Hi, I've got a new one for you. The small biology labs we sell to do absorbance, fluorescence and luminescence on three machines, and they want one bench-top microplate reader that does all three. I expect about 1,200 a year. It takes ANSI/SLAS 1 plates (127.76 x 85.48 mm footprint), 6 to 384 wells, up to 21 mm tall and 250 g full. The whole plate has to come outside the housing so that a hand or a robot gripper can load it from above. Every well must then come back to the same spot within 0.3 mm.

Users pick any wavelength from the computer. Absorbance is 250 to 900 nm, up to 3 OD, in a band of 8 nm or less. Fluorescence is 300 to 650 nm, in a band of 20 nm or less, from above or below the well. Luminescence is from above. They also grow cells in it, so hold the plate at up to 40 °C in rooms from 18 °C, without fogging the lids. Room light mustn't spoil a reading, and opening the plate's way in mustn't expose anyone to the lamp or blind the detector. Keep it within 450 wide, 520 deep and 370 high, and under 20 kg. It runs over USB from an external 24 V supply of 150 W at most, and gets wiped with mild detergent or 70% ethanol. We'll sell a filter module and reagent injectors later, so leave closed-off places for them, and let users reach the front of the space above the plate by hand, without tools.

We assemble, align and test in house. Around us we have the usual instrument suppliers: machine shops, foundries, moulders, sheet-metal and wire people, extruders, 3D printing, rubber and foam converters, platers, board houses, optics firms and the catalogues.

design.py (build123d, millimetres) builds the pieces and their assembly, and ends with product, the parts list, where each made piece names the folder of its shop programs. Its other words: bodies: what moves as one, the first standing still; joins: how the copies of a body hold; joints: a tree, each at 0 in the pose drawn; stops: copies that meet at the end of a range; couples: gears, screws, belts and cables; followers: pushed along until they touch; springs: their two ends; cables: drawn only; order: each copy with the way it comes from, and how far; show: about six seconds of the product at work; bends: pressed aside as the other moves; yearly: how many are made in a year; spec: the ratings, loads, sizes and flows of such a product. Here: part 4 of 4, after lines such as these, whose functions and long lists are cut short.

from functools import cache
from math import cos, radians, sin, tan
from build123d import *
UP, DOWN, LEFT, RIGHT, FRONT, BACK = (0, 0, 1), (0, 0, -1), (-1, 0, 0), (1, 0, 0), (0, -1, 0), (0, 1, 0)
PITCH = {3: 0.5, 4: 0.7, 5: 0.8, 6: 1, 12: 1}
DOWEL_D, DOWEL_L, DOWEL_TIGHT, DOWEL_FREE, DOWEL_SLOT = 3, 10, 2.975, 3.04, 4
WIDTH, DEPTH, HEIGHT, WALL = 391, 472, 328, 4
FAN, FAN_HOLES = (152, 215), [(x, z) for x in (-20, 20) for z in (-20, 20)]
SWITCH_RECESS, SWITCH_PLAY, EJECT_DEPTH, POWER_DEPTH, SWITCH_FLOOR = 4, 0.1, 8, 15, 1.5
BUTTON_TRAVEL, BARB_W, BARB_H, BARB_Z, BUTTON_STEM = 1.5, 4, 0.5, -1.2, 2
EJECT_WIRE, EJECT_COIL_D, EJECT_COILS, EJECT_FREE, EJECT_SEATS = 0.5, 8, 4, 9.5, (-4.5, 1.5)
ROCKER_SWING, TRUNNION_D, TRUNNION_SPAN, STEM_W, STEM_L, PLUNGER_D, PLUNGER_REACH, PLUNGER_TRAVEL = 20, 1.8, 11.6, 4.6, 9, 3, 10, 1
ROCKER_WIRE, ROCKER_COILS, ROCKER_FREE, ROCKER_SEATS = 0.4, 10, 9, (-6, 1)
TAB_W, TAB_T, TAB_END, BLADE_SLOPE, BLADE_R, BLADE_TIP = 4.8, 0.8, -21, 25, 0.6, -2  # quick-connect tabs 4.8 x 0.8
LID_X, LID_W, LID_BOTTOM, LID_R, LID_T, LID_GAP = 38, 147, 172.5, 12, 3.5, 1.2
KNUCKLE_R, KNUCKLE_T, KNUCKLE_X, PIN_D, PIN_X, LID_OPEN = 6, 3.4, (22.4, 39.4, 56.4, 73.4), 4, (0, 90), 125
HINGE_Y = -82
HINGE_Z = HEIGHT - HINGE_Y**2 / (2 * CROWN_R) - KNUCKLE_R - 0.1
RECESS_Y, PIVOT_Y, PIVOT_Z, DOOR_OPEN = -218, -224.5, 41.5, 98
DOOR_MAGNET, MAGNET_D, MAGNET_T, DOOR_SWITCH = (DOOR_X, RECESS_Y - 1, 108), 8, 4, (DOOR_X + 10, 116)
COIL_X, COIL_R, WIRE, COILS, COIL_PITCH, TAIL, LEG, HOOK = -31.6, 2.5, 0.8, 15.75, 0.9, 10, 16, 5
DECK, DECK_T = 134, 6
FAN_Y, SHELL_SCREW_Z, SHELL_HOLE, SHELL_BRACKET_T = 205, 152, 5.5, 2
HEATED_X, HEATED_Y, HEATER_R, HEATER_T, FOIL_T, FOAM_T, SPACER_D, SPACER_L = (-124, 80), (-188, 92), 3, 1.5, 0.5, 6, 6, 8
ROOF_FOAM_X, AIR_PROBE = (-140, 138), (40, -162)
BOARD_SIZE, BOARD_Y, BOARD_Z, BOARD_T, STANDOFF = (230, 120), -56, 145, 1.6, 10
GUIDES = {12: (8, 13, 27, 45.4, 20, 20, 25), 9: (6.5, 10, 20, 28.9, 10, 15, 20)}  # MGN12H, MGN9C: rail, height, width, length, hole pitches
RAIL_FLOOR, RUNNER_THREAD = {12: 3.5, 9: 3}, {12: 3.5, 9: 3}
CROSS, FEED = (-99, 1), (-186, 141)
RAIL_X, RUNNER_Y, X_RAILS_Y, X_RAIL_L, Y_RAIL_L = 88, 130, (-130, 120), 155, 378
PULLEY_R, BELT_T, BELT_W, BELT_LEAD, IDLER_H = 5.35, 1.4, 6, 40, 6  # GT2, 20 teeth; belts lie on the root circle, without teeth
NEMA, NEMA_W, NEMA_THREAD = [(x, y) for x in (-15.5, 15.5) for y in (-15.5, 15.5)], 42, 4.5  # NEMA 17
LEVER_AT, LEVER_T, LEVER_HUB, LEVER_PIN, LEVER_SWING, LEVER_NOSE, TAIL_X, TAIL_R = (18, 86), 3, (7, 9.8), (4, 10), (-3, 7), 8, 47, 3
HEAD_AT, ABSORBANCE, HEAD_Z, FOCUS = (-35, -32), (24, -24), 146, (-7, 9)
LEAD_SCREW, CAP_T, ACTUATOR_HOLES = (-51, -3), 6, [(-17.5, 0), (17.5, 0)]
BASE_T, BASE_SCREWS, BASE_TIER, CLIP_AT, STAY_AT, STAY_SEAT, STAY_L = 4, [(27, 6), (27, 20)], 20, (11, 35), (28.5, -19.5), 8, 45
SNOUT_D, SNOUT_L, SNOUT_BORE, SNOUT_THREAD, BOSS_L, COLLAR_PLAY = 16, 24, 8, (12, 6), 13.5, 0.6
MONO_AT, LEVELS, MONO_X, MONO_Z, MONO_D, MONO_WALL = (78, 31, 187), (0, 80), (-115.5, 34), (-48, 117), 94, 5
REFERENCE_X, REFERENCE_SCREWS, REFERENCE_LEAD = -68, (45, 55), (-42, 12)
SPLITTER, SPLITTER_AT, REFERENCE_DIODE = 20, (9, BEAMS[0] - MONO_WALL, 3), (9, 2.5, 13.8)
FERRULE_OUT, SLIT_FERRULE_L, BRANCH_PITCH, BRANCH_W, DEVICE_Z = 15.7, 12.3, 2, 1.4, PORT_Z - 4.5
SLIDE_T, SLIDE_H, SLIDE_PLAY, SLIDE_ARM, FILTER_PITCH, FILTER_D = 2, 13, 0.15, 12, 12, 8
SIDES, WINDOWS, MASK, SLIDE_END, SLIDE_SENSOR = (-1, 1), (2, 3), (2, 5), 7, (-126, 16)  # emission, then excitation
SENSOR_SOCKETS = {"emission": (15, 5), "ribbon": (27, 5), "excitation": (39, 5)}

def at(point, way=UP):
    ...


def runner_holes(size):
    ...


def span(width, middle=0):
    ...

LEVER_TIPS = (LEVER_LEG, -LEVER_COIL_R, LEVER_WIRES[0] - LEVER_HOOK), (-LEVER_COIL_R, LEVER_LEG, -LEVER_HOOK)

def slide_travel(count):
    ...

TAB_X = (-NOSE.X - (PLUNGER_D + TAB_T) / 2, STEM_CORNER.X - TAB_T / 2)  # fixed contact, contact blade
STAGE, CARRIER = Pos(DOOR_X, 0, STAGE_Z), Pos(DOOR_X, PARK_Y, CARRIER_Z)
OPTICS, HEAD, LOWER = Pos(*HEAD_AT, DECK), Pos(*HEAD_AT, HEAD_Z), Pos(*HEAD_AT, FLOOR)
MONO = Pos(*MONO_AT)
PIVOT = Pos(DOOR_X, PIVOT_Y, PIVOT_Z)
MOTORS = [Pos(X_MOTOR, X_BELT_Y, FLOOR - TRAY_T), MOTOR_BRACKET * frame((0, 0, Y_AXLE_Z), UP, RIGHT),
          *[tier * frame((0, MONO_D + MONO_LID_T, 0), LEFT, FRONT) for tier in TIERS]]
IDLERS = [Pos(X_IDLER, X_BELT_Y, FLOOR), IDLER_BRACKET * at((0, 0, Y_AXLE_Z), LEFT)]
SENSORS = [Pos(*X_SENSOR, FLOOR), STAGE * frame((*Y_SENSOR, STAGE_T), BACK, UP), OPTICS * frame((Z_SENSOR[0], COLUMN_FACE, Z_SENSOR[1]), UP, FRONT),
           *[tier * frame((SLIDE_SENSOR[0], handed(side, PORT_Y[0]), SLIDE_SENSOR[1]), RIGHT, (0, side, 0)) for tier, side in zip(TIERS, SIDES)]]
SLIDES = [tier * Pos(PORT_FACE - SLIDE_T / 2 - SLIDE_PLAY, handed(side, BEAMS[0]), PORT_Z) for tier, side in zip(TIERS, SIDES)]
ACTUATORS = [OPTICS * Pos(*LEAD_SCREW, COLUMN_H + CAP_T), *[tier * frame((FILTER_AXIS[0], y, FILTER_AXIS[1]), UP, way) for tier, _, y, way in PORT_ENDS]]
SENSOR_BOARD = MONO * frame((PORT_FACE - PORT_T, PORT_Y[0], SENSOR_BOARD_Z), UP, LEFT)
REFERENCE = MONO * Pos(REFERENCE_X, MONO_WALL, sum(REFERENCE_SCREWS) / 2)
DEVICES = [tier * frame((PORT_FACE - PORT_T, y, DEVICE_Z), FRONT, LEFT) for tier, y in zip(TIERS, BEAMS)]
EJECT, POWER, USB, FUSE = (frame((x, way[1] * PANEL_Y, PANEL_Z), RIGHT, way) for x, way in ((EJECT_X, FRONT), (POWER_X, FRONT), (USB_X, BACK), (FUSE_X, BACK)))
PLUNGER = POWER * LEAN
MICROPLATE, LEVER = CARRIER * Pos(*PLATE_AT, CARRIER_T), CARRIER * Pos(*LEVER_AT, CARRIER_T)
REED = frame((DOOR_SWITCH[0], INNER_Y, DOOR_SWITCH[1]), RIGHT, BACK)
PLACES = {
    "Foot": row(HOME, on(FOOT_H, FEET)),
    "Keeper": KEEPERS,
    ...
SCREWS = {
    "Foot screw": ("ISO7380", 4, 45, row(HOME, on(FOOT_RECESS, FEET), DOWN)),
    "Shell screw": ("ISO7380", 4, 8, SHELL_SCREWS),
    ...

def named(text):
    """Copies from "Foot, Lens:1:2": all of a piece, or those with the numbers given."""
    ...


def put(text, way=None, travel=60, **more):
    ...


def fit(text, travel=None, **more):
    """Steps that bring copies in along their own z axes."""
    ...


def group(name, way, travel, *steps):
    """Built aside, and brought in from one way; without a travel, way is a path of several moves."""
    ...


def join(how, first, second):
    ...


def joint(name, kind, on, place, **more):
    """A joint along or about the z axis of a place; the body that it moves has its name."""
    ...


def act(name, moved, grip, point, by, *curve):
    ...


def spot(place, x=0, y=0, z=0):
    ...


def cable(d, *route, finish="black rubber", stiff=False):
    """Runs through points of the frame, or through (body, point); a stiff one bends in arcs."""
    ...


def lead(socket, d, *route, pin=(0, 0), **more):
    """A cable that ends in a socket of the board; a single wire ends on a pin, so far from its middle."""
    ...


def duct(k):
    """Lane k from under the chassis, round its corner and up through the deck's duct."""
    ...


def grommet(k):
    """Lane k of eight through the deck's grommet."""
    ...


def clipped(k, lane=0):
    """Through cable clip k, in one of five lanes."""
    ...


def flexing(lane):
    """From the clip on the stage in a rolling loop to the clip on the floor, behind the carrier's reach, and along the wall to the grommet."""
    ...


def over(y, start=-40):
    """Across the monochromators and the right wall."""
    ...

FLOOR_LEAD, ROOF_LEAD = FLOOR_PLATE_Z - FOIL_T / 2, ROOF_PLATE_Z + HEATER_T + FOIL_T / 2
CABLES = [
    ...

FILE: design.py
    *[lead("rocker", 2, *[spot(POWER, x, 0, TAB_END - z) for z in (0, 10)], (-40, -160, 24 + k), (100, -60, 24 + k), (125, 160, 26 + k), *duct(1 + k / 4), pin=(0, 4 * k))
      for k, x in zip((-1, 1), TAB_X)],
    lead("eject", 2.5, spot(EJECT, z=-EJECT_DEPTH), spot(EJECT, z=-22), (-50, -150, 24), (94, -55, 24), (118, 165, 26), *duct(2)),
    lead("usb", 4, spot(USB, z=-17), spot(USB, z=-30), (-80, 166, 30), (110, 179, 31), (135, 187, 31), *duct(4)),
    lead("x motor", 3, spot(MOTORS[0], NEMA_W / 2, 0, -16), spot(MOTORS[0], NEMA_W, 0, -16), (100, 120, 30), *duct(0), (165, 60, 146)),
    lead("absorbance", 2, *[spot(LOWER, *ABSORBANCE, z) for z in (6, -5, -11)], (30, -30, 28), (105, 175, 35), (138, 186, 35), *duct(5), (168, 170, 200)),
    lead("x home", 2, spot(SENSORS[0], 0, -12.5, 1.5), spot(SENSORS[0], 0, -22, 1.5), (152, -80, 48), (159, -70, 70), (158, -45, 105), *clipped(2, 1), (152, 75, 116), *grommet(5)),
    *[lead("door", 1, *[spot(REED, x, k, 3) for x in (11.5, 20)], *clipped(0, k / 3), (150, -190, 114 + k), *clipped(1, k / 3), *clipped(2, 3 + k / 3), (155, 75, 114 + k),
           *grommet(6 + k / 4), pin=(k, 0)) for k in (-1, 1)],
    lead("y motor", 2.2, *[("stage", spot(MOTORS[1], -12, 0, z)) for z in (-23, -28)], *flexing(1.1), *clipped(3, 0), *grommet(1)),
    lead("y home", 2, *[("stage", p) for p in (spot(SENSORS[1], 0, -12.5, 1.5), (161.5, 153, 62), (152, 163, 55), (110, 166, 55), (93, 167, 58), (89, 174, 66), (93, 188, 70))],
         *flexing(-1.1), *clipped(3, 1), *grommet(2)),
    *[lead(f"heater {k}", 2.5, (x, HEATED_Y[1], FLOOR_LEAD), (x + 2, y - 1, 50), (x + 8, y, 47), (x + 20, y, 46.5), (132, y, 46.5), (148, y, 47.5), (157, y - 4, 60), *clipped(3, lane), *grommet(way))
      for k, x, y, lane, way in ((1, 30, 102, 2, 0), (2, 50, 98, 3, 7))],
    *[lead(f"heater {k}", 2.5, (HEATED_X[1], y, ROOF_LEAD), (HEATED_X[1] + 8, y, 119.5), (135, y + 20, 118), *grommet(way)) for k, y, way in ((3, 66, 4), (4, 76, 3))],
    lead("air probe", 2, (*AIR_PROBE, DECK + 4), (*AIR_PROBE, DECK + 9), (70, -160, 138), (125, -162, 138), (150, -130, 140), (158, -20, 160)),
    lead("focus", 3, spot(ACTUATORS[0], 0, 13, 7), spot(ACTUATORS[0], 0, 22, 7), (-110, 5, 230), (-112, 30, 290), *over(48)),
    lead("z home", 2, spot(SENSORS[2], 0, 12.5, 1.5), spot(SENSORS[2], 0, 17, 1.5), (-114, 5, 175), (-115, 30, 250), (-105, 55, 295), *over(72)),
    lead("filters", 3, spot(ACTUATORS[2], 0, 13, 7), spot(ACTUATORS[2], 0, 22, 7), (-85, 35, 295), *over(54)),
    lead("emission filters", 3, spot(ACTUATORS[1], 0, -13, 7), spot(ACTUATORS[1], 0, -22, 7), (-80, 135, 250), (-62, 122, 298), *over(118)),
    *[cable(1.5, spot(SENSORS[3 + k], 0, 12.5 * side, 1.5), spot(SENSORS[3 + k], 0, 15 * side, 1.5), *way, *[spot(SENSOR_BOARD, *SENSOR_SOCKETS[name], z) for z in (12, BOARD_T)])
      for k, side, name, way in ((0, 1, "emission", [(-47, 100, 220), (-46, 42, 216), (-55, 22, 205)]), (1, 1, "excitation", [(-50, 33, 267.5), (-58, 31, 262), (-62, 30, 235)]))],
    lead("ribbon", 3, *[spot(SENSOR_BOARD, *SENSOR_SOCKETS["ribbon"], z) for z in (BOARD_T, 12)], (-78, 30, 212), (-84, 32, 258), (-72, 40, 298), *over(62), finish="grey plastic"),
    lead("pmt", 4, spot(DEVICES[0], 0, 56, 34), spot(DEVICES[0], 0, 56, 42), (-108, 66, 240), (-100, 68, 285), *over(100)),
    lead("lamp", 4, spot(DEVICES[1], 0, 16, 45), spot(DEVICES[1], 0, 28, 45), (-80, 90, 298), *over(90)),
    lead("reference", 1.8, spot(PLACES["Photodiode"][1]), spot(REFERENCE, REFERENCE_DIODE[0], 1.2, 17), spot(REFERENCE, REFERENCE_DIODE[0], 1.2, 24), (30, 39, 274),
         *[spot(MONO, *REFERENCE_LEAD, MONO_Z[1] + z) for z in (-12, 3)], (55, 60, 312), *over(110, 105)),
    *[lead(name + kind, 3, *[spot(place, -x, 0, z) for z in (back, back - 9)], (108, y + out, 275), (120, y + out, 295), (160, y + out - 40, 280))
      for name, place, y in (("emission", MOTORS[2], 174), ("excitation", MOTORS[3], 167)) for kind, x, back, out in (("", 19, -23, 0), (" encoder", 0, -35, 11))],
    lead("fan", 3, *[(FAN[0] + 15, FAN_Y - out, FAN[1] + 23.5) for out in (15, 22)]),
]

WHITE, BLACK, BARE = "#f4f4f2 plastic", "black anodised", "aluminium"
SHEET, BAR = "aluminium 5052-H32", "aluminium 6061-T6"
MADE = {
    ("PC-ABS", WHITE): "Lower shell, Upper shell, Access door, Carrier door, Port cover",
    ("acetal (POM)", "white plastic"): "Keeper",
    ("acetal (POM)", "black plastic"): "Clamp lever",
    (SHEET, BARE): "Right wall, Left wall, Motor bracket, Idler bracket",
    (SHEET, BLACK): "Chassis, Blanking strip, Front blank, Window cover, Partition, Filter slide, Monochromator lid, Emission slide, Baffle ring, Heater plate, Roof plate",
    (BAR, BARE): "Deck, Stage, Hinge block, Belt clamp, Focus column, Motor plate, Filter plate, Lock post",
    (BAR, BLACK): "Carrier, Read head, Optics base, Lower optics, Lens tube, Monochromator foot, Mirror wedge, Grating holder, Reference mount, Emission port, Excitation port",
    ("aluminium A356", "black paint"): "Monochromator housing",
    ("steel DC01", "zinc steel"): "Shell bracket, Flag",
    ("stainless steel 304", "stainless steel"): "Hinge pin, Slit plate, Aperture stop, Narrow slit",
    ("stainless spring steel 301", "stainless steel"): "Door spring, Door pin, Clamp spring",
    ("foam", "black rubber"): "Insulation, Light seal, Roof insulation, Partition seal",
    ("FR4", "green plastic"): "Controller board, Sensor board",
}
SHEAR_MODULUS = 80000  # of spring steel


def coil(wire, outer, free, coils):
    rate = SHEAR_MODULUS * wire**4 / (8 * (outer - wire)**3 * coils)
    return f"compression spring {wire} x {outer}, free length {free}, {coils} active coils, {rate:.2f} N/mm"


PUSH_BUTTON = "snap-in push button 24 V 0.1 A, momentary, 3 N, with " + coil(EJECT_WIRE, EJECT_COIL_D, EJECT_FREE, EJECT_COILS)
ROCKER_SWITCH = "snap-in rocker switch 24 V 10 A, 4 N, with " + coil(ROCKER_WIRE, PLUNGER_D, ROCKER_FREE, ROCKER_COILS)
BOUGHT = {  # pieces: what is bought, finish, material, grams of the first piece if it is hollow
    "Foot": ("screw-on bumper foot 19 x 6 with steel bush", "black rubber", "rubber", 2),
    "Grommet": ("cable grommet 16 x 6", "black rubber", "rubber", 1),
    "Edge trim": ("self-adhesive edge trim for 2 mm sheet", "black rubber", "rubber", 4),
    "Cable clip": ("adhesive cable clip 10", "black plastic", "PA6", 0.5),
    "Lead bush": ("light-tight cable bush 9", "black rubber", "rubber", 1),
    "Fibre bush": ("light-tight split cable bush 9 x 5", "black rubber", "rubber", 1),
    "Lead clip": ("nylon P-clip 4.6", "black plastic", "PA6", 0.4),
    "Duct trim": ("self-adhesive grommet strip 9 x 1", "black rubber", "rubber", 1),
    "Corner seal": ("self-adhesive black EPDM sponge strip 11 x 6", "black rubber", "foam", None),
    "Spill washer": ("self-adhesive rubber washer 5.2 x 34 x 1", "black rubber", "rubber", None),
    "Heater spacer": ("nylon spacer 3.2 x 6 x 8", "black plastic", "PA6", None),
    "Shipping bolt": ("knurled thumb screw DIN 653 M4x16", "stainless steel", "stainless steel 304", None),
    "Clamp pivot": ("shoulder screw 4 x 10, M3, wide head", "stainless steel", "stainless steel 304", None),
    "Door switch": ("self-adhesive reed switch 24 V 0.5 A, normally open", "black plastic", "PA6", 2),
    "Air probe": ("thermistor air probe 10 k, M6, 3.3 V", "black plastic", "PA6", 2),
    "Power jack": ("high-current DC panel jack 5.5 x 2.5, M8, 24 V 11 A", "black plastic", "PA6", 4),
    "Fuse holder": ("snap-in fuse holder with fuse 5 x 20, T 6.3 A", "black plastic", "PA6", 6),
    "Eject switch, Eject button": (PUSH_BUTTON, "black plastic", "PA6", 2),
    "Eject spring": (PUSH_BUTTON, "steel", "spring steel", None),
    "Snap dome": (PUSH_BUTTON, "stainless steel", "stainless spring steel 301", None),
    "Power switch, Power rocker": (ROCKER_SWITCH, "black plastic", "PA6", 3),
    "Rocker spring": (ROCKER_SWITCH, "steel", "spring steel", None),
    "Rocker plunger, Contact blade, Fixed contact": (ROCKER_SWITCH, "silver", "brass C260", None),
    "USB socket": ("snap-in panel socket USB-B 5 V", "black plastic", "PA6", 6),
    "Foil heater": ("foil heater 24 V 36 W, two zones, each with thermistor and thermal fuse", "#b8702a plastic", "PET", 20),
    "Roof heater": ("foil heater 24 V 36 W, two zones, each with thermistor and thermal fuse, 204 x 280", "#b8702a plastic", "PET", 30),
    "Fan": ("fan 50 x 15, 24 V 2 W", "black plastic", "PBT-GF30", 25),
    "X rail, X runner": (f"ball guide MGN12H, rail {X_RAIL_L}", "steel", "stainless steel 420", None),
    "Y rail, Y runner": (f"ball guide MGN12H, rail {Y_RAIL_L}", "steel", "stainless steel 420", None),
    "Z rail, Z runner": ("ball guide MGN9C, rail 48", "steel", "stainless steel 420", None),
    "Stepper, Stepper shaft": ("stepper motor NEMA 17 x 23, 0.9 deg, 1 A, 24 V 4 W", "steel", "steel C45", 135),
    "Grating stepper, Grating shaft": ("stepper motor NEMA 17 x 23, 0.9 deg, 1 A, 24 V 4 W, with optical encoder of 80000 counts and index", "steel", "steel C45", 160),
    "Pulley": ("toothed pulley GT2, 20 teeth, bore 5", BARE, BAR, 6),
    "Idler, Idler axle": ("ball-bearing idler GT2, 20 teeth, bore 3, with spacer", BARE, BAR, 3),
    "X belt": ("toothed belt GT2 6 x 426", "black rubber", "rubber", 4),
    "Y belt": ("toothed belt GT2 6 x 824", "black rubber", "rubber", 7),
    "Home sensor": ("slotted optical sensor 5 V", "black plastic", "PC", 2),
    "Focus stepper, Focus spindle": ("linear stepper actuator 26 mm, 5 V 3.4 W, self-locking screw 82", "steel", "stainless steel 304", 35),
    "Filter stepper, Filter spindle": ("linear stepper actuator 26 mm, 5 V 3.4 W, self-locking screw 72", "steel", "stainless steel 304", 35),
    "Lens": ("fused silica lens 10, f 15", "clear", "glass", 0.5),
    "Beam splitter": ("fused silica window 20 x 20 x 1", "clear", "glass", 1),
    "Filter": ("long-pass glass filter 8 x 1.5", "clear", "glass", 0.2),
    "Fold mirror": ("UV mirror 15 x 15 x 2", "chrome", "glass", 1),
    "Rod mirror": ("UV rod mirror 8, 45 deg", "chrome", "glass", 1.5),
    "Grating": ("aberration-corrected concave holographic grating 20 x 20, 1200 lines/mm, for fixed arms of 119 and 102.5 at 13.6 deg", "chrome", "glass", 6),
    "Photodiode": ("UV silicon photodiode TO-5", "steel", "steel DC01", 1),
    "Fibre ferrule": ("ferrule 6 of a silica fibre bundle", "blackened steel", "stainless steel 304", 3),
    "Slit ferrule": ("keyed slit ferrule 6 of a silica fibre bundle, branches side by side", "blackened steel", "stainless steel 304", 3),
    "Fibre clip": ("nylon P-clip 5.5", "white plastic", "PA6", 0.4),
    "Photomultiplier": ("side-on photomultiplier module with its high-voltage supply, 24 V 1 W", BLACK, BAR, 160),
    "Flash lamp": ("xenon flash lamp module 24 V 10 W", BLACK, BAR, 170),
    "Microplate": ("microplate, 96 wells", "clear", "PS", 60),
}
DARK_SCREWS = ("Port screw", "Reference screw", "Partition screw", "Wedge screw", "Holder screw", "Ferrule screw")
STOCK = {"Spindle nut": "ISO4035 M3", "Stop pin": "ISO2338 4x16", "Bumper": "FOOT 8x2", "Insert": "INSERT M3x5", "Clinch nut": "CLINCH M4",
         "Standoff": f"STANDOFF M3x{STANDOFF}", "Dowel": f"ISO2338 {DOWEL_D}x{DOWEL_L}", "Fibre stay": f"ISO2338 {DOWEL_D}x{STAY_L}",
         "Door magnet": f"MAGNET {MAGNET_D}x{MAGNET_T}", "Jack nut": "ISO4035 M8x1"}  # the nut is the jack's own


def thread(male, d, start, end, pitch=None):
    return {"male": male, "d": d, "pitch": pitch or PITCH[d], "from": list(start), "to": list(end)}


pieces = {name: {"folder": name.lower().replace(" ", "_"), "material": material, "finish": finish}
          for (material, finish), names in MADE.items() for name in names.split(", ")}
pieces |= {name: {"bought": what, "finish": finish, "material": material} | ({"grams": grams} if grams and not k else {})
           for names, (what, finish, material, grams) in BOUGHT.items() for k, name in enumerate(names.split(", "))}
pieces |= {name: {"bought": what} for name, what in STOCK.items()}
pieces |= {name: {"bought": f"{standard} {'M' * (standard != 'TAPPING')}{d}x{length}", "finish": "blackened steel" if name in DARK_SCREWS else "stainless steel"}
           for name, (standard, d, length, _) in SCREWS.items()}
for name, more in {
    "Microplate": {"prop": True},
    "Bumper": {"finish": "white rubber"},
    "Door spring": {"flexible": True},
    "Clamp spring": {"flexible": True},
    "Snap dome": {"flexible": True},
    "Carrier door": {"inside": "black paint"},
    "Power jack": {"threads": [thread(True, 8, (0, 0, 0), (0, 0, -8), 1)]},
    "Shipping bolt": {"threads": [thread(True, 4, (0, 0, 0), (0, 0, -16))]},
    "Clamp pivot": {"threads": [thread(True, 3, (0, 0, 0), (0, 0, -6))]},
    "Air probe": {"threads": [thread(True, 6, (0, 0, 0), (0, 0, -6))]},
    **{name: {"threads": [thread(False, 3, (x, y, 0), (x, y, -NEMA_THREAD)) for x, y in NEMA]} for name in ("Stepper", "Grating stepper")},
    "Pulley": {"threads": [thread(False, 3, (2.5, 0, 7.5), (8, 0, 7.5))]},
    "Focus spindle": {"threads": [thread(True, 3, (0, 0, 0), (0, 0, -5))]},
    "Filter spindle": {"threads": [thread(True, 3, (0, 0, 0), (0, 0, -4))]},
    "Lens tube": {"threads": [thread(True, 12, (0, 0, 6), (0, 0, 2))]},
    "Read head": {"threads": [thread(False, 12, (0, 0, -BOSS_L), (0, 0, 8 - BOSS_L))]},
    "Optics base": {"threads": [thread(False, 12, (*ABSORBANCE, 0), (*ABSORBANCE, 7))]},
    **{f"{axis} runner": {"threads": [thread(False, 3, (x, y, GUIDES[size][1]), (x, y, GUIDES[size][1] - RUNNER_THREAD[size])) for x, y in runner_holes(size)]}
       for axis, size in (("X", 12), ("Y", 12), ("Z", 9))},
}.items():
    pieces[name] |= more

TURN = 360 / BELT_LEAD  # degrees of a motor for each mm of its axis
EJECTED, LOADED = {"y motor": FEED[0] * TURN}, {"plate": 0}
ALONG_X, PLATE_LIFT = Rot(Y=90), 30
PLATE_GRIP, LID_GRIP = spot(MICROPLATE, 40.6, 0, 9), (LID_X, -DEPTH / 2 + 1, LID_BOTTOM + 3)

product = {
    "name": "Multimode microplate reader",
    "yearly": 1200,
    "pieces": pieces,
    "bodies": {
        "frame": ["Lower shell-1"],
        "stage": named("Stage, X runner, Stage screw, Y rail, Y rail screw, Stop pin, Motor bracket, Idler bracket, Bracket screw, Stepper:2, "
                       "Belt motor screw:5:6:7:8, Idler axle:2, Idler screw:2, Y belt, Belt clamp:1:2, X clamp screw, Flag:1, Flag screw:1:2, Home sensor:2, Sensor screw:3:4, "
                       "Lead clip:1, Clip screw:1"),
        "carrier": named("Carrier, Y runner, Carrier screw, Belt clamp:3:4, Y clamp screw, Flag:2, Flag screw:3:4, Clamp spring, Clamp pivot"),
        "clamp": named("Clamp lever"),
        "plate": named("Microplate"),
        "x motor": named("Stepper shaft:1, Pulley:1, Pulley screw:1"),
        "y motor": named("Stepper shaft:2, Pulley:2, Pulley screw:2"),
        "x idler": named("Idler:1"),
        "y idler": named("Idler:2"),
        "carrier door": named("Carrier door, Door magnet"),
        "access door": named("Access door, Door pin"),  # the pins are free in door and keepers alike
        "focus": named("Read head, Z runner, Head screw, Focus spindle, Lens tube:1, Lens:1, Fibre ferrule:1, Ferrule screw:1"),
        "filters": named("Filter slide, Filter:2:3, Filter spindle:2, Spindle nut:2"),
        "emission filters": named("Emission slide, Filter:1, Filter spindle:1, Spindle nut:1"),
        "emission gratings": named("Grating shaft:1, Grating holder:1, Baffle ring:1, Holder screw:1, Grating:1:2"),
        "excitation gratings": named("Grating shaft:2, Grating holder:2, Baffle ring:2, Holder screw:2, Grating:3:4"),
        "rocker": named("Power rocker, Rocker spring"),
        "plunger": named("Rocker plunger"),
        "eject": named("Eject button"),
    },
    "joins": join("snap", "Eject switch, Power switch, USB socket, Fuse holder", "Lower shell") + join("snap", "Grommet", "Deck")
    + join("press", "Insert", "Upper shell")  # knurled, and set with heat
    + join("press", "Clinch nut:1:2:3:4:5:6:7:8:9:10, Standoff:1:2", "Chassis") + join("press", "Standoff:3:4:5:6:7:8:9", "Right wall")
    + join("press", "Clinch nut:11:12:13:14", "Shell bracket")  # nuts and standoffs are self-clinching: the sheet flows into a groove
    + join("press", "Stop pin", "Stage") + join("press", "Dowel:1:2", "Lower optics") + join("press", "Dowel:3:4:5:6:7:8, Fibre bush", "Deck")
    + join("glue", "Light seal, Corner seal, Cable clip, Insulation, Spill washer, Door switch", "Chassis")
    + join("glue", "Roof insulation, Duct trim", "Deck") + join("glue", "Edge trim", "Right wall") + join("glue", "Door magnet", "Carrier door")
    + join("press", "Lead bush", "Lower optics, Monochromator housing")
    + join("glue", "Bumper", "Upper shell") + join("glue", "Foil heater, Roof heater", "Heater plate, Roof plate") + join("glue", "Fibre stay", "Optics base")
    + join("glue", "Lens:1:2", "Lens tube") + join("glue", "Aperture stop", "Lens tube:2")
    + join("glue", "Lens:3:4, Photodiode:1, Rod mirror", "Lower optics") + join("glue", "Photodiode:2, Beam splitter", "Reference mount")
    + join("glue", "Grating", "Grating holder") + join("glue", "Baffle ring", "Grating holder") + join("glue", "Fold mirror", "Mirror wedge")
    + join("glue", "Partition seal", "Partition") + join("glue", "Narrow slit", "Partition:2")
    + join("glue", "Filter:1", "Emission slide") + join("glue", "Filter:2:3", "Filter slide"),
    "joints": [
        joint("stage", "slide", "frame", STAGE * Pos(RAIL_X, 0, 0) * ALONG_X, range=CROSS),
        joint("carrier", "slide", "stage", CARRIER * at((RAIL_X, RUNNER_Y, 0), BACK), range=FEED),
        joint("plate", "slide", "carrier", MICROPLATE, range=[0, PLATE_LIFT], comes_out=True, after=EJECTED, holds_by="hand"),  # its weight keeps it in the open nest
        joint("clamp", "hinge", "carrier", LEVER, range=[0, LEVER_SWING[1]]),  # from the plate's corner; over an empty nest it goes 3 further
        joint("x motor", "hinge", "frame", MOTORS[0] * Rot(X=180), range=[v * TURN for v in CROSS]),
        joint("y motor", "hinge", "stage", MOTORS[1], range=[v * TURN for v in FEED]),
        joint("x idler", "hinge", "frame", IDLERS[0] * Rot(X=180)),
        joint("y idler", "hinge", "stage", IDLERS[1] * Rot(X=180)),
        joint("carrier door", "hinge", "frame", PIVOT * ALONG_X, range=[0, DOOR_OPEN]),
        joint("access door", "hinge", "frame", at((LID_X, HINGE_Y, HINGE_Z), LEFT), range=[0, LID_OPEN], holds_by="hand"),
        joint("focus", "slide", "frame", HEAD * Pos(*LEAD_SCREW, 0), range=FOCUS, holds_by=named("Focus stepper, Focus spindle")),
        *[joint(name, "slide", "frame", SLIDES[k] * at((0, 0, 0), BACK), range=span(2 * slide_travel(WINDOWS[k])),
                holds_by=named(f"Filter stepper:{k + 1}, Filter spindle:{k + 1}")) for k, name in enumerate(("emission filters", "filters"))],
        # The gratings are homed on their encoders' index and held in closed loop, to 0.13 nm a count; they work within 40 degrees
        *[joint(f"{name} gratings", "hinge", "frame", MOTORS[k + 1], holds_by=named(f"Grating stepper:{k}, Grating shaft:{k}"))
          for k, name in ((1, "emission"), (2, "excitation"))],
        joint("rocker", "hinge", "frame", POWER * at((0, 0, 0), BACK), range=[0, ROCKER_SWING], holds_by=named("Rocker plunger, Contact blade")),
        joint("plunger", "slide", "rocker", PLUNGER * Pos(0, 0, -STEM_L), range=[0, PLUNGER_TRAVEL]),
        joint("eject", "slide", "frame", EJECT * Rot(X=180), range=[0, BUTTON_TRAVEL]),
    ],
    "stops": [{"joint": name, "at": end, "between": named(pair)} for name, end, pair in (
        ("stage", CROSS[0], "X runner:2, Standoff:1"), ("stage", CROSS[1], "X runner:2, Standoff:2"),
        ("carrier", FEED[0], "Y runner, Stop pin"), ("carrier", FEED[1], "Carrier, Motor bracket"),
        ("focus", FOCUS[0], "Read head, Focus column"), ("focus", FOCUS[1], "Read head, Motor plate"),
        *[(name, side * slide_travel(count), pair) for side in (-1, 1) for count, name, pair in
          zip(WINDOWS, ("emission filters", "filters"), ("Emission slide, Emission port", "Filter slide, Excitation port"))],
        ("rocker", 0, "Power rocker, Power switch"), ("rocker", ROCKER_SWING, "Rocker plunger, Fixed contact"),
        ("eject", 0, "Eject button, Eject switch"), ("eject", BUTTON_TRAVEL, "Eject button, Eject switch"),
        ("access door", LID_OPEN, "Access door, Upper shell"), ("carrier door", DOOR_OPEN, "Carrier door, Lower shell"))],
    "couples": [
        {"follows": "x idler", "drive": "x motor", "between": named("Idler:1, Pulley:1"), "belt": "X belt-1"},
        {"follows": "y idler", "drive": "y motor", "between": named("Idler:2, Pulley:2"), "belt": "Y belt-1"},
        {"follows": "stage", "drive": "x motor", "ratio": 1 / TURN, "between": named("Belt clamp:1, Pulley:1"), "belt": "X belt-1"},
        {"follows": "carrier", "drive": "y motor", "ratio": 1 / TURN, "between": named("Belt clamp:3, Pulley:2"), "belt": "Y belt-1"},
    ],
    "followers": [{"joint": "carrier door", "between": named("Carrier door, Carrier"), "toward": -1},
                  {"joint": "clamp", "between": named("Clamp lever, Chassis"), "toward": -1},
                  {"joint": "plunger", "between": named("Rocker plunger, Contact blade"), "toward": -1}],
    "bends": [named("Snap dome, Eject button")],
    "springs": [{"copy": "Door spring-1", "from": ["frame", spot(PIVOT, COIL_X, TAIL, COIL_R)],
                 "to": ["carrier door", spot(PIVOT, COIL_X - COILS * COIL_PITCH - HOOK, COIL_R, LEG)]},
                {"copy": "Clamp spring-1", "from": ["carrier", spot(LEVER, *LEVER_TIPS[1])], "to": ["clamp", spot(LEVER, *LEVER_TIPS[0])]},
                {"copy": "Rocker spring-1", "from": ["rocker", spot(PLUNGER, z=ROCKER_SEATS[1])], "to": ["plunger", spot(PLUNGER, z=ROCKER_SEATS[0])]},
                {"copy": "Eject spring-1", "from": ["frame", spot(EJECT, z=EJECT_SEATS[0])], "to": ["eject", spot(EJECT, z=EJECT_SEATS[1])]}],
    "cables": CABLES,
    "order": put("Lower shell") + put("Eject switch, Eject button, Eject spring, Snap dome", FRONT)
    + put("Power switch, Power rocker, Rocker plunger, Rocker spring, Contact blade, Fixed contact", FRONT)
    + put("USB socket, Power jack, Fuse holder", BACK) + put("Jack nut", FRONT, 12)
    + group("door", FRONT, 40, put("Carrier door"), put("Door magnet", BACK), put("Door spring", RIGHT, 6), put("Hinge block", BACK), put("Hinge pin", RIGHT, 150))
    + fit("Hinge screw")
    + group("chamber", [[0, 1, 0], [0, 0, 150]], None, put("Chassis"), fit("Clinch nut:1:2:3:4:5:6:7:8:9:10", 5), put("Light seal", FRONT), put("Standoff:1:2", DOWN, 12),
            put("Corner seal, Lock post, Lead clip:2", UP, 100), fit("Post screw, Clip screw:2"), put("Door switch", BACK, 30), put("Cable clip:2:3:4", LEFT, 30),
            put("X rail:1, X runner:1", UP, 100), put("X rail:2, X runner:2", UP, 100), fit("X rail screw:1:2:4:5"),
            fit("X rail screw:3:6", aside={runner: [-50, 0, 0] for runner in named("X runner")}),
            put("Stepper:1, Stepper shaft:1", DOWN), fit("Belt motor screw:1:2:3:4"), put("Spill washer", UP), put("Pulley:1", UP), fit("Pulley screw:1"),
            put("Idler axle:1, Idler:1", UP, 100), fit("Idler screw:1"), put("X belt", in_place="wound"), put("Home sensor:1", UP, 100), fit("Sensor screw:1:2"),
            put("Insulation, Heater spacer:1:2:3:4:5:6", UP, 100), group("heated floor", UP, 100, put("Heater plate"), put("Foil heater", DOWN)), fit("Heater screw:1:2:3:4:5:6"),
            group("lower optics", UP, 100, put("Lower optics"), put("Dowel:1:2, Lens:3:4", UP), put("Photodiode:1, Rod mirror", DOWN),
                  put("Fibre ferrule:3", LEFT), fit("Ferrule screw:3", 15)),
            fit("Lower optics screw"), put("Lead bush:1", DOWN),
            group("stage", UP, 100, put("Stage"), put("Stop pin", UP), put("Flag:1", DOWN), fit("Flag screw:1:2"), put("Y rail, Y runner", UP), fit("Y rail screw"),
                  put("Motor bracket, Idler bracket, Home sensor:2, Lead clip:1", UP), fit("Bracket screw:3:4, Sensor screw:3:4, Clip screw:1"),
                  put("Stepper:2, Stepper shaft:2", LEFT), fit("Belt motor screw:5:6:7:8"), put("Pulley:2", RIGHT), fit("Pulley screw:2"),
                  put("Idler axle:2, Idler:2", LEFT), fit("Idler screw:2, Bracket screw:1:2")),  # these two are tightened again as the belt is tensioned
            fit("Stage screw"), put("Belt clamp:1", path=[[-40, 0, 0], [0, 0, 100]]), put("Belt clamp:2", UP, 100), fit("X clamp screw"),
            group("carrier", UP, 100, put("Carrier"), put("Clamp lever", UP), put("Clamp spring", UP), put("Clamp pivot", UP), put("Flag:2", DOWN), fit("Flag screw:3:4")),
            fit("Carrier screw"), put("Belt clamp:3", UP), put("Y belt", in_place="wound"), put("Belt clamp:4", LEFT), fit("Y clamp screw"), put("Cable clip:1", BACK, 15),
            put("Microplate", UP))  # the user loads it, on the ejected carrier
    + put("Foot", DOWN) + fit("Foot screw")
    + group("deck", UP, 60, put("Deck"), put("Grommet, Fibre bush, Dowel:3:4:5:6:7:8, Air probe, Shipping bolt", UP), put("Roof insulation, Heater spacer:7:8:9:10:11:12", DOWN),
            group("heated roof", DOWN, 30, put("Roof plate"), put("Roof heater", UP)), fit("Heater screw:7:8:9:10:11:12"),
            put("Blanking strip, Front blank", UP), fit("Strip screw, Blank screw"),
            group("absorbance mount", UP, 60, put("Optics base"), put("Lens tube:2", DOWN), put("Aperture stop", DOWN), put("Lens:2", DOWN),
                  put("Fibre ferrule:2, Fibre stay", UP), fit("Ferrule screw:2"), put("Fibre clip", FRONT), fit("Fibre clip screw")), fit("Base screw"),
            group("focus unit", UP, 80, put("Focus column"), put("Home sensor:3", FRONT), fit("Sensor screw:5:6"), put("Z rail, Z runner", FRONT),
                  fit("Z rail screw:1", aside={"Z runner-1": [0, 0, 12]}), fit("Z rail screw:2", aside={"Z runner-1": [0, 0, -9]}),
                  group("head", FRONT, 60, put("Read head"), put("Lens tube:1", DOWN), put("Lens:1", DOWN), put("Fibre ferrule:1", UP), fit("Ferrule screw:1")),
                  fit("Head screw")),
            fit("Column screw"), put("Motor plate", UP), fit("Motor plate screw"), put("Focus stepper, Focus spindle", UP), fit("Actuator screw:1:2"))
    + put("Duct trim", UP)
    + sum((group(f"bracket {k}", UP, 60, put(f"Shell bracket:{k}"), fit(f"Clinch nut:{10 + k}", 5)) for k in range(1, 5)), []) + fit("Deck screw")
    + group("monochromators", UP, 150, put("Monochromator housing"),
            group("reference", BACK, 120, put("Reference mount"), put("Photodiode:2", FRONT), put("Beam splitter", UP)),
            fit("Reference screw"), put("Lead bush:2", UP),
            *[group(f"partition {k}", BACK, 120, put(f"Partition:{k}"), put(f"Partition seal:{k}" + ", Narrow slit" * (k - 1), BACK),
                    put(f"Mirror wedge:{2 * k - 1}", BACK), put(f"Mirror wedge:{2 * k}", FRONT),
                    fit(f"Wedge screw:{2 * k - 1}:{2 * k}"), put(f"Fold mirror:{2 * k - 1}:{2 * k}", RIGHT)) for k in (1, 2)], fit("Partition screw"),
            group("grating drives", BACK, 120, put("Monochromator lid"), *[put(f"Grating stepper:{k}, Grating shaft:{k}", BACK) for k in (1, 2)], fit("Grating motor screw"),
                  put("Grating holder", FRONT), fit("Holder screw"), put("Baffle ring", FRONT), put("Grating", LEFT)), fit("Lid screw"),
            put("Window cover", FRONT), fit("Cover screw"), put("Slit plate", LEFT),
            group("emission slide", LEFT, 60, put("Emission slide"), put("Filter:1", LEFT)), group("filter slide", LEFT, 60, put("Filter slide"), put("Filter:2:3", LEFT)),
            put("Emission port", LEFT), put("Excitation port", LEFT), fit("Port block screw"), fit("Slit ferrule", 20), fit("Ferrule screw:4:5", 25),
            *[group(f"slide drive {k}", way, 60, put(f"Filter plate:{k}"), fit(f"Home sensor:{k + 3}", 20), fit(f"Sensor screw:{2 * k + 5}:{2 * k + 6}"))
              + put(f"Filter stepper:{k}, Filter spindle:{k}", way) for k, way in ((1, BACK), (2, FRONT))],
            fit("Filter plate screw, Actuator screw:3:4:5:6"), fit("Spindle nut", 5), put("Sensor board", LEFT), fit("Sensor board screw"),
            put("Photomultiplier, Flash lamp", LEFT), fit("Device screw"),
            put("Monochromator foot:1", FRONT), put("Monochromator foot:2", BACK), fit("Mono foot screw"))
    + fit("Mono bolt")
    + group("right wall", UP, 60, put("Right wall"), put("Standoff:3:4:5:6:7:8:9", LEFT), put("Edge trim", UP), put("Fan", FRONT), fit("Fan screw"))
    + put("Left wall", UP) + fit("Wall screw") + put("Controller board", path=[[10, 0, 0], [0, 0, 180]]) + fit("Board screw")
    + group("cover", UP, 220, put("Upper shell"), put("Insert, Bumper", UP), put("Port cover", UP), fit("Port screw"), put("Access door", (0, -0.05, 1), 180),
            put("Door pin:2", LEFT, 175), put("Door pin:1", LEFT, 80), put("Keeper", DOWN), fit("Keeper screw"))
    + fit("Shell screw"),
    "show": [{"move": move, "seconds": seconds} for move, seconds in (
        ({"rocker": ROCKER_SWING}, 0.3), ({"eject": BUTTON_TRAVEL}, 0.2),
        ({"eject": 0} | EJECTED, 1.3), ({"plate": PLATE_LIFT}, 0.5), (LOADED, 0.5), ({"y motor": 36 * TURN, "access door": LID_OPEN}, 1.4),
        ({"x motor": -95 * TURN, "focus": -5, "filters": FILTER_PITCH + BRANCH_PITCH, "emission filters": FILTER_PITCH / 2 + BRANCH_PITCH,
          "excitation gratings": 17, "emission gratings": 19}, 0.7),
        ({"y motor": 135 * TURN}, 0.6), ({"x motor": 0, "y motor": 0, "focus": 0, "access door": 0}, 1))],
    "spec": {
        "size": [WIDTH, DEPTH, HEIGHT], "grams": 16200, "volts": 24, "watts": 130, "ip": 20, "range_c": [18, 45],  # from an external supply
        "hot": {heater: 60 for heater in named("Foil heater, Roof heater")},
        "mates": [["Carrier-1", "SBS nest"], ["Microplate-1", "SBS plate"], ["Microplate-1", "wells 96"]],
        "wetted": named("Microplate"), "meets": ["water"],
        "work": [{"drive": "y motor", "by": "motor", "out": "carrier", "travel": FEED[1] - FEED[0], "newtons": 3, "rated": 130},
                 {"drive": "x motor", "by": "motor", "out": "stage", "travel": CROSS[1] - CROSS[0], "newtons": 5, "rated": 130}],
        "loads": [{"on": "Carrier-1", "newtons": 3, "way": DOWN, "at": spot(MICROPLATE)}],
        "acts": [
            act("switch on", "rocker", "Power rocker", spot(POWER, 7, 0, 4), ["Rocker spring-1", named("Rocker plunger, Contact blade")],
                (0, 3.8), (3, 3.5), (6, 2.1), (10, 0.6), (12, -0.1), (17, -1.7), (19.5, -1.8), (ROCKER_SWING, 3.8)),
            act("key press", "eject", "Eject button", spot(EJECT, z=3), ["Eject spring-1", named("Snap dome, Eject button")],
                (0, 1.3), (1.3, 1.8), (1.4, 3), (1.48, 2.5), (BUTTON_TRAVEL, 3)),
            act("plate in nest", "plate", "Microplate", PLATE_GRIP, [], (PLATE_LIFT, -0.6), (0, -0.6)),
            act("lift plate out", "plate", "Microplate", PLATE_GRIP, [], (0, 0.6), (PLATE_LIFT, 0.6)),
            act("lift access door", "access door", "Access door", LID_GRIP, [], (0, 1), (45, 1.1), (90, 0.4), (LID_OPEN, -0.2)),
            act("lower access door", "access door", "Access door", LID_GRIP, [], (LID_OPEN, 0.2), (90, -0.4), (45, -1.1), (0, -1)),
        ],
    },
}
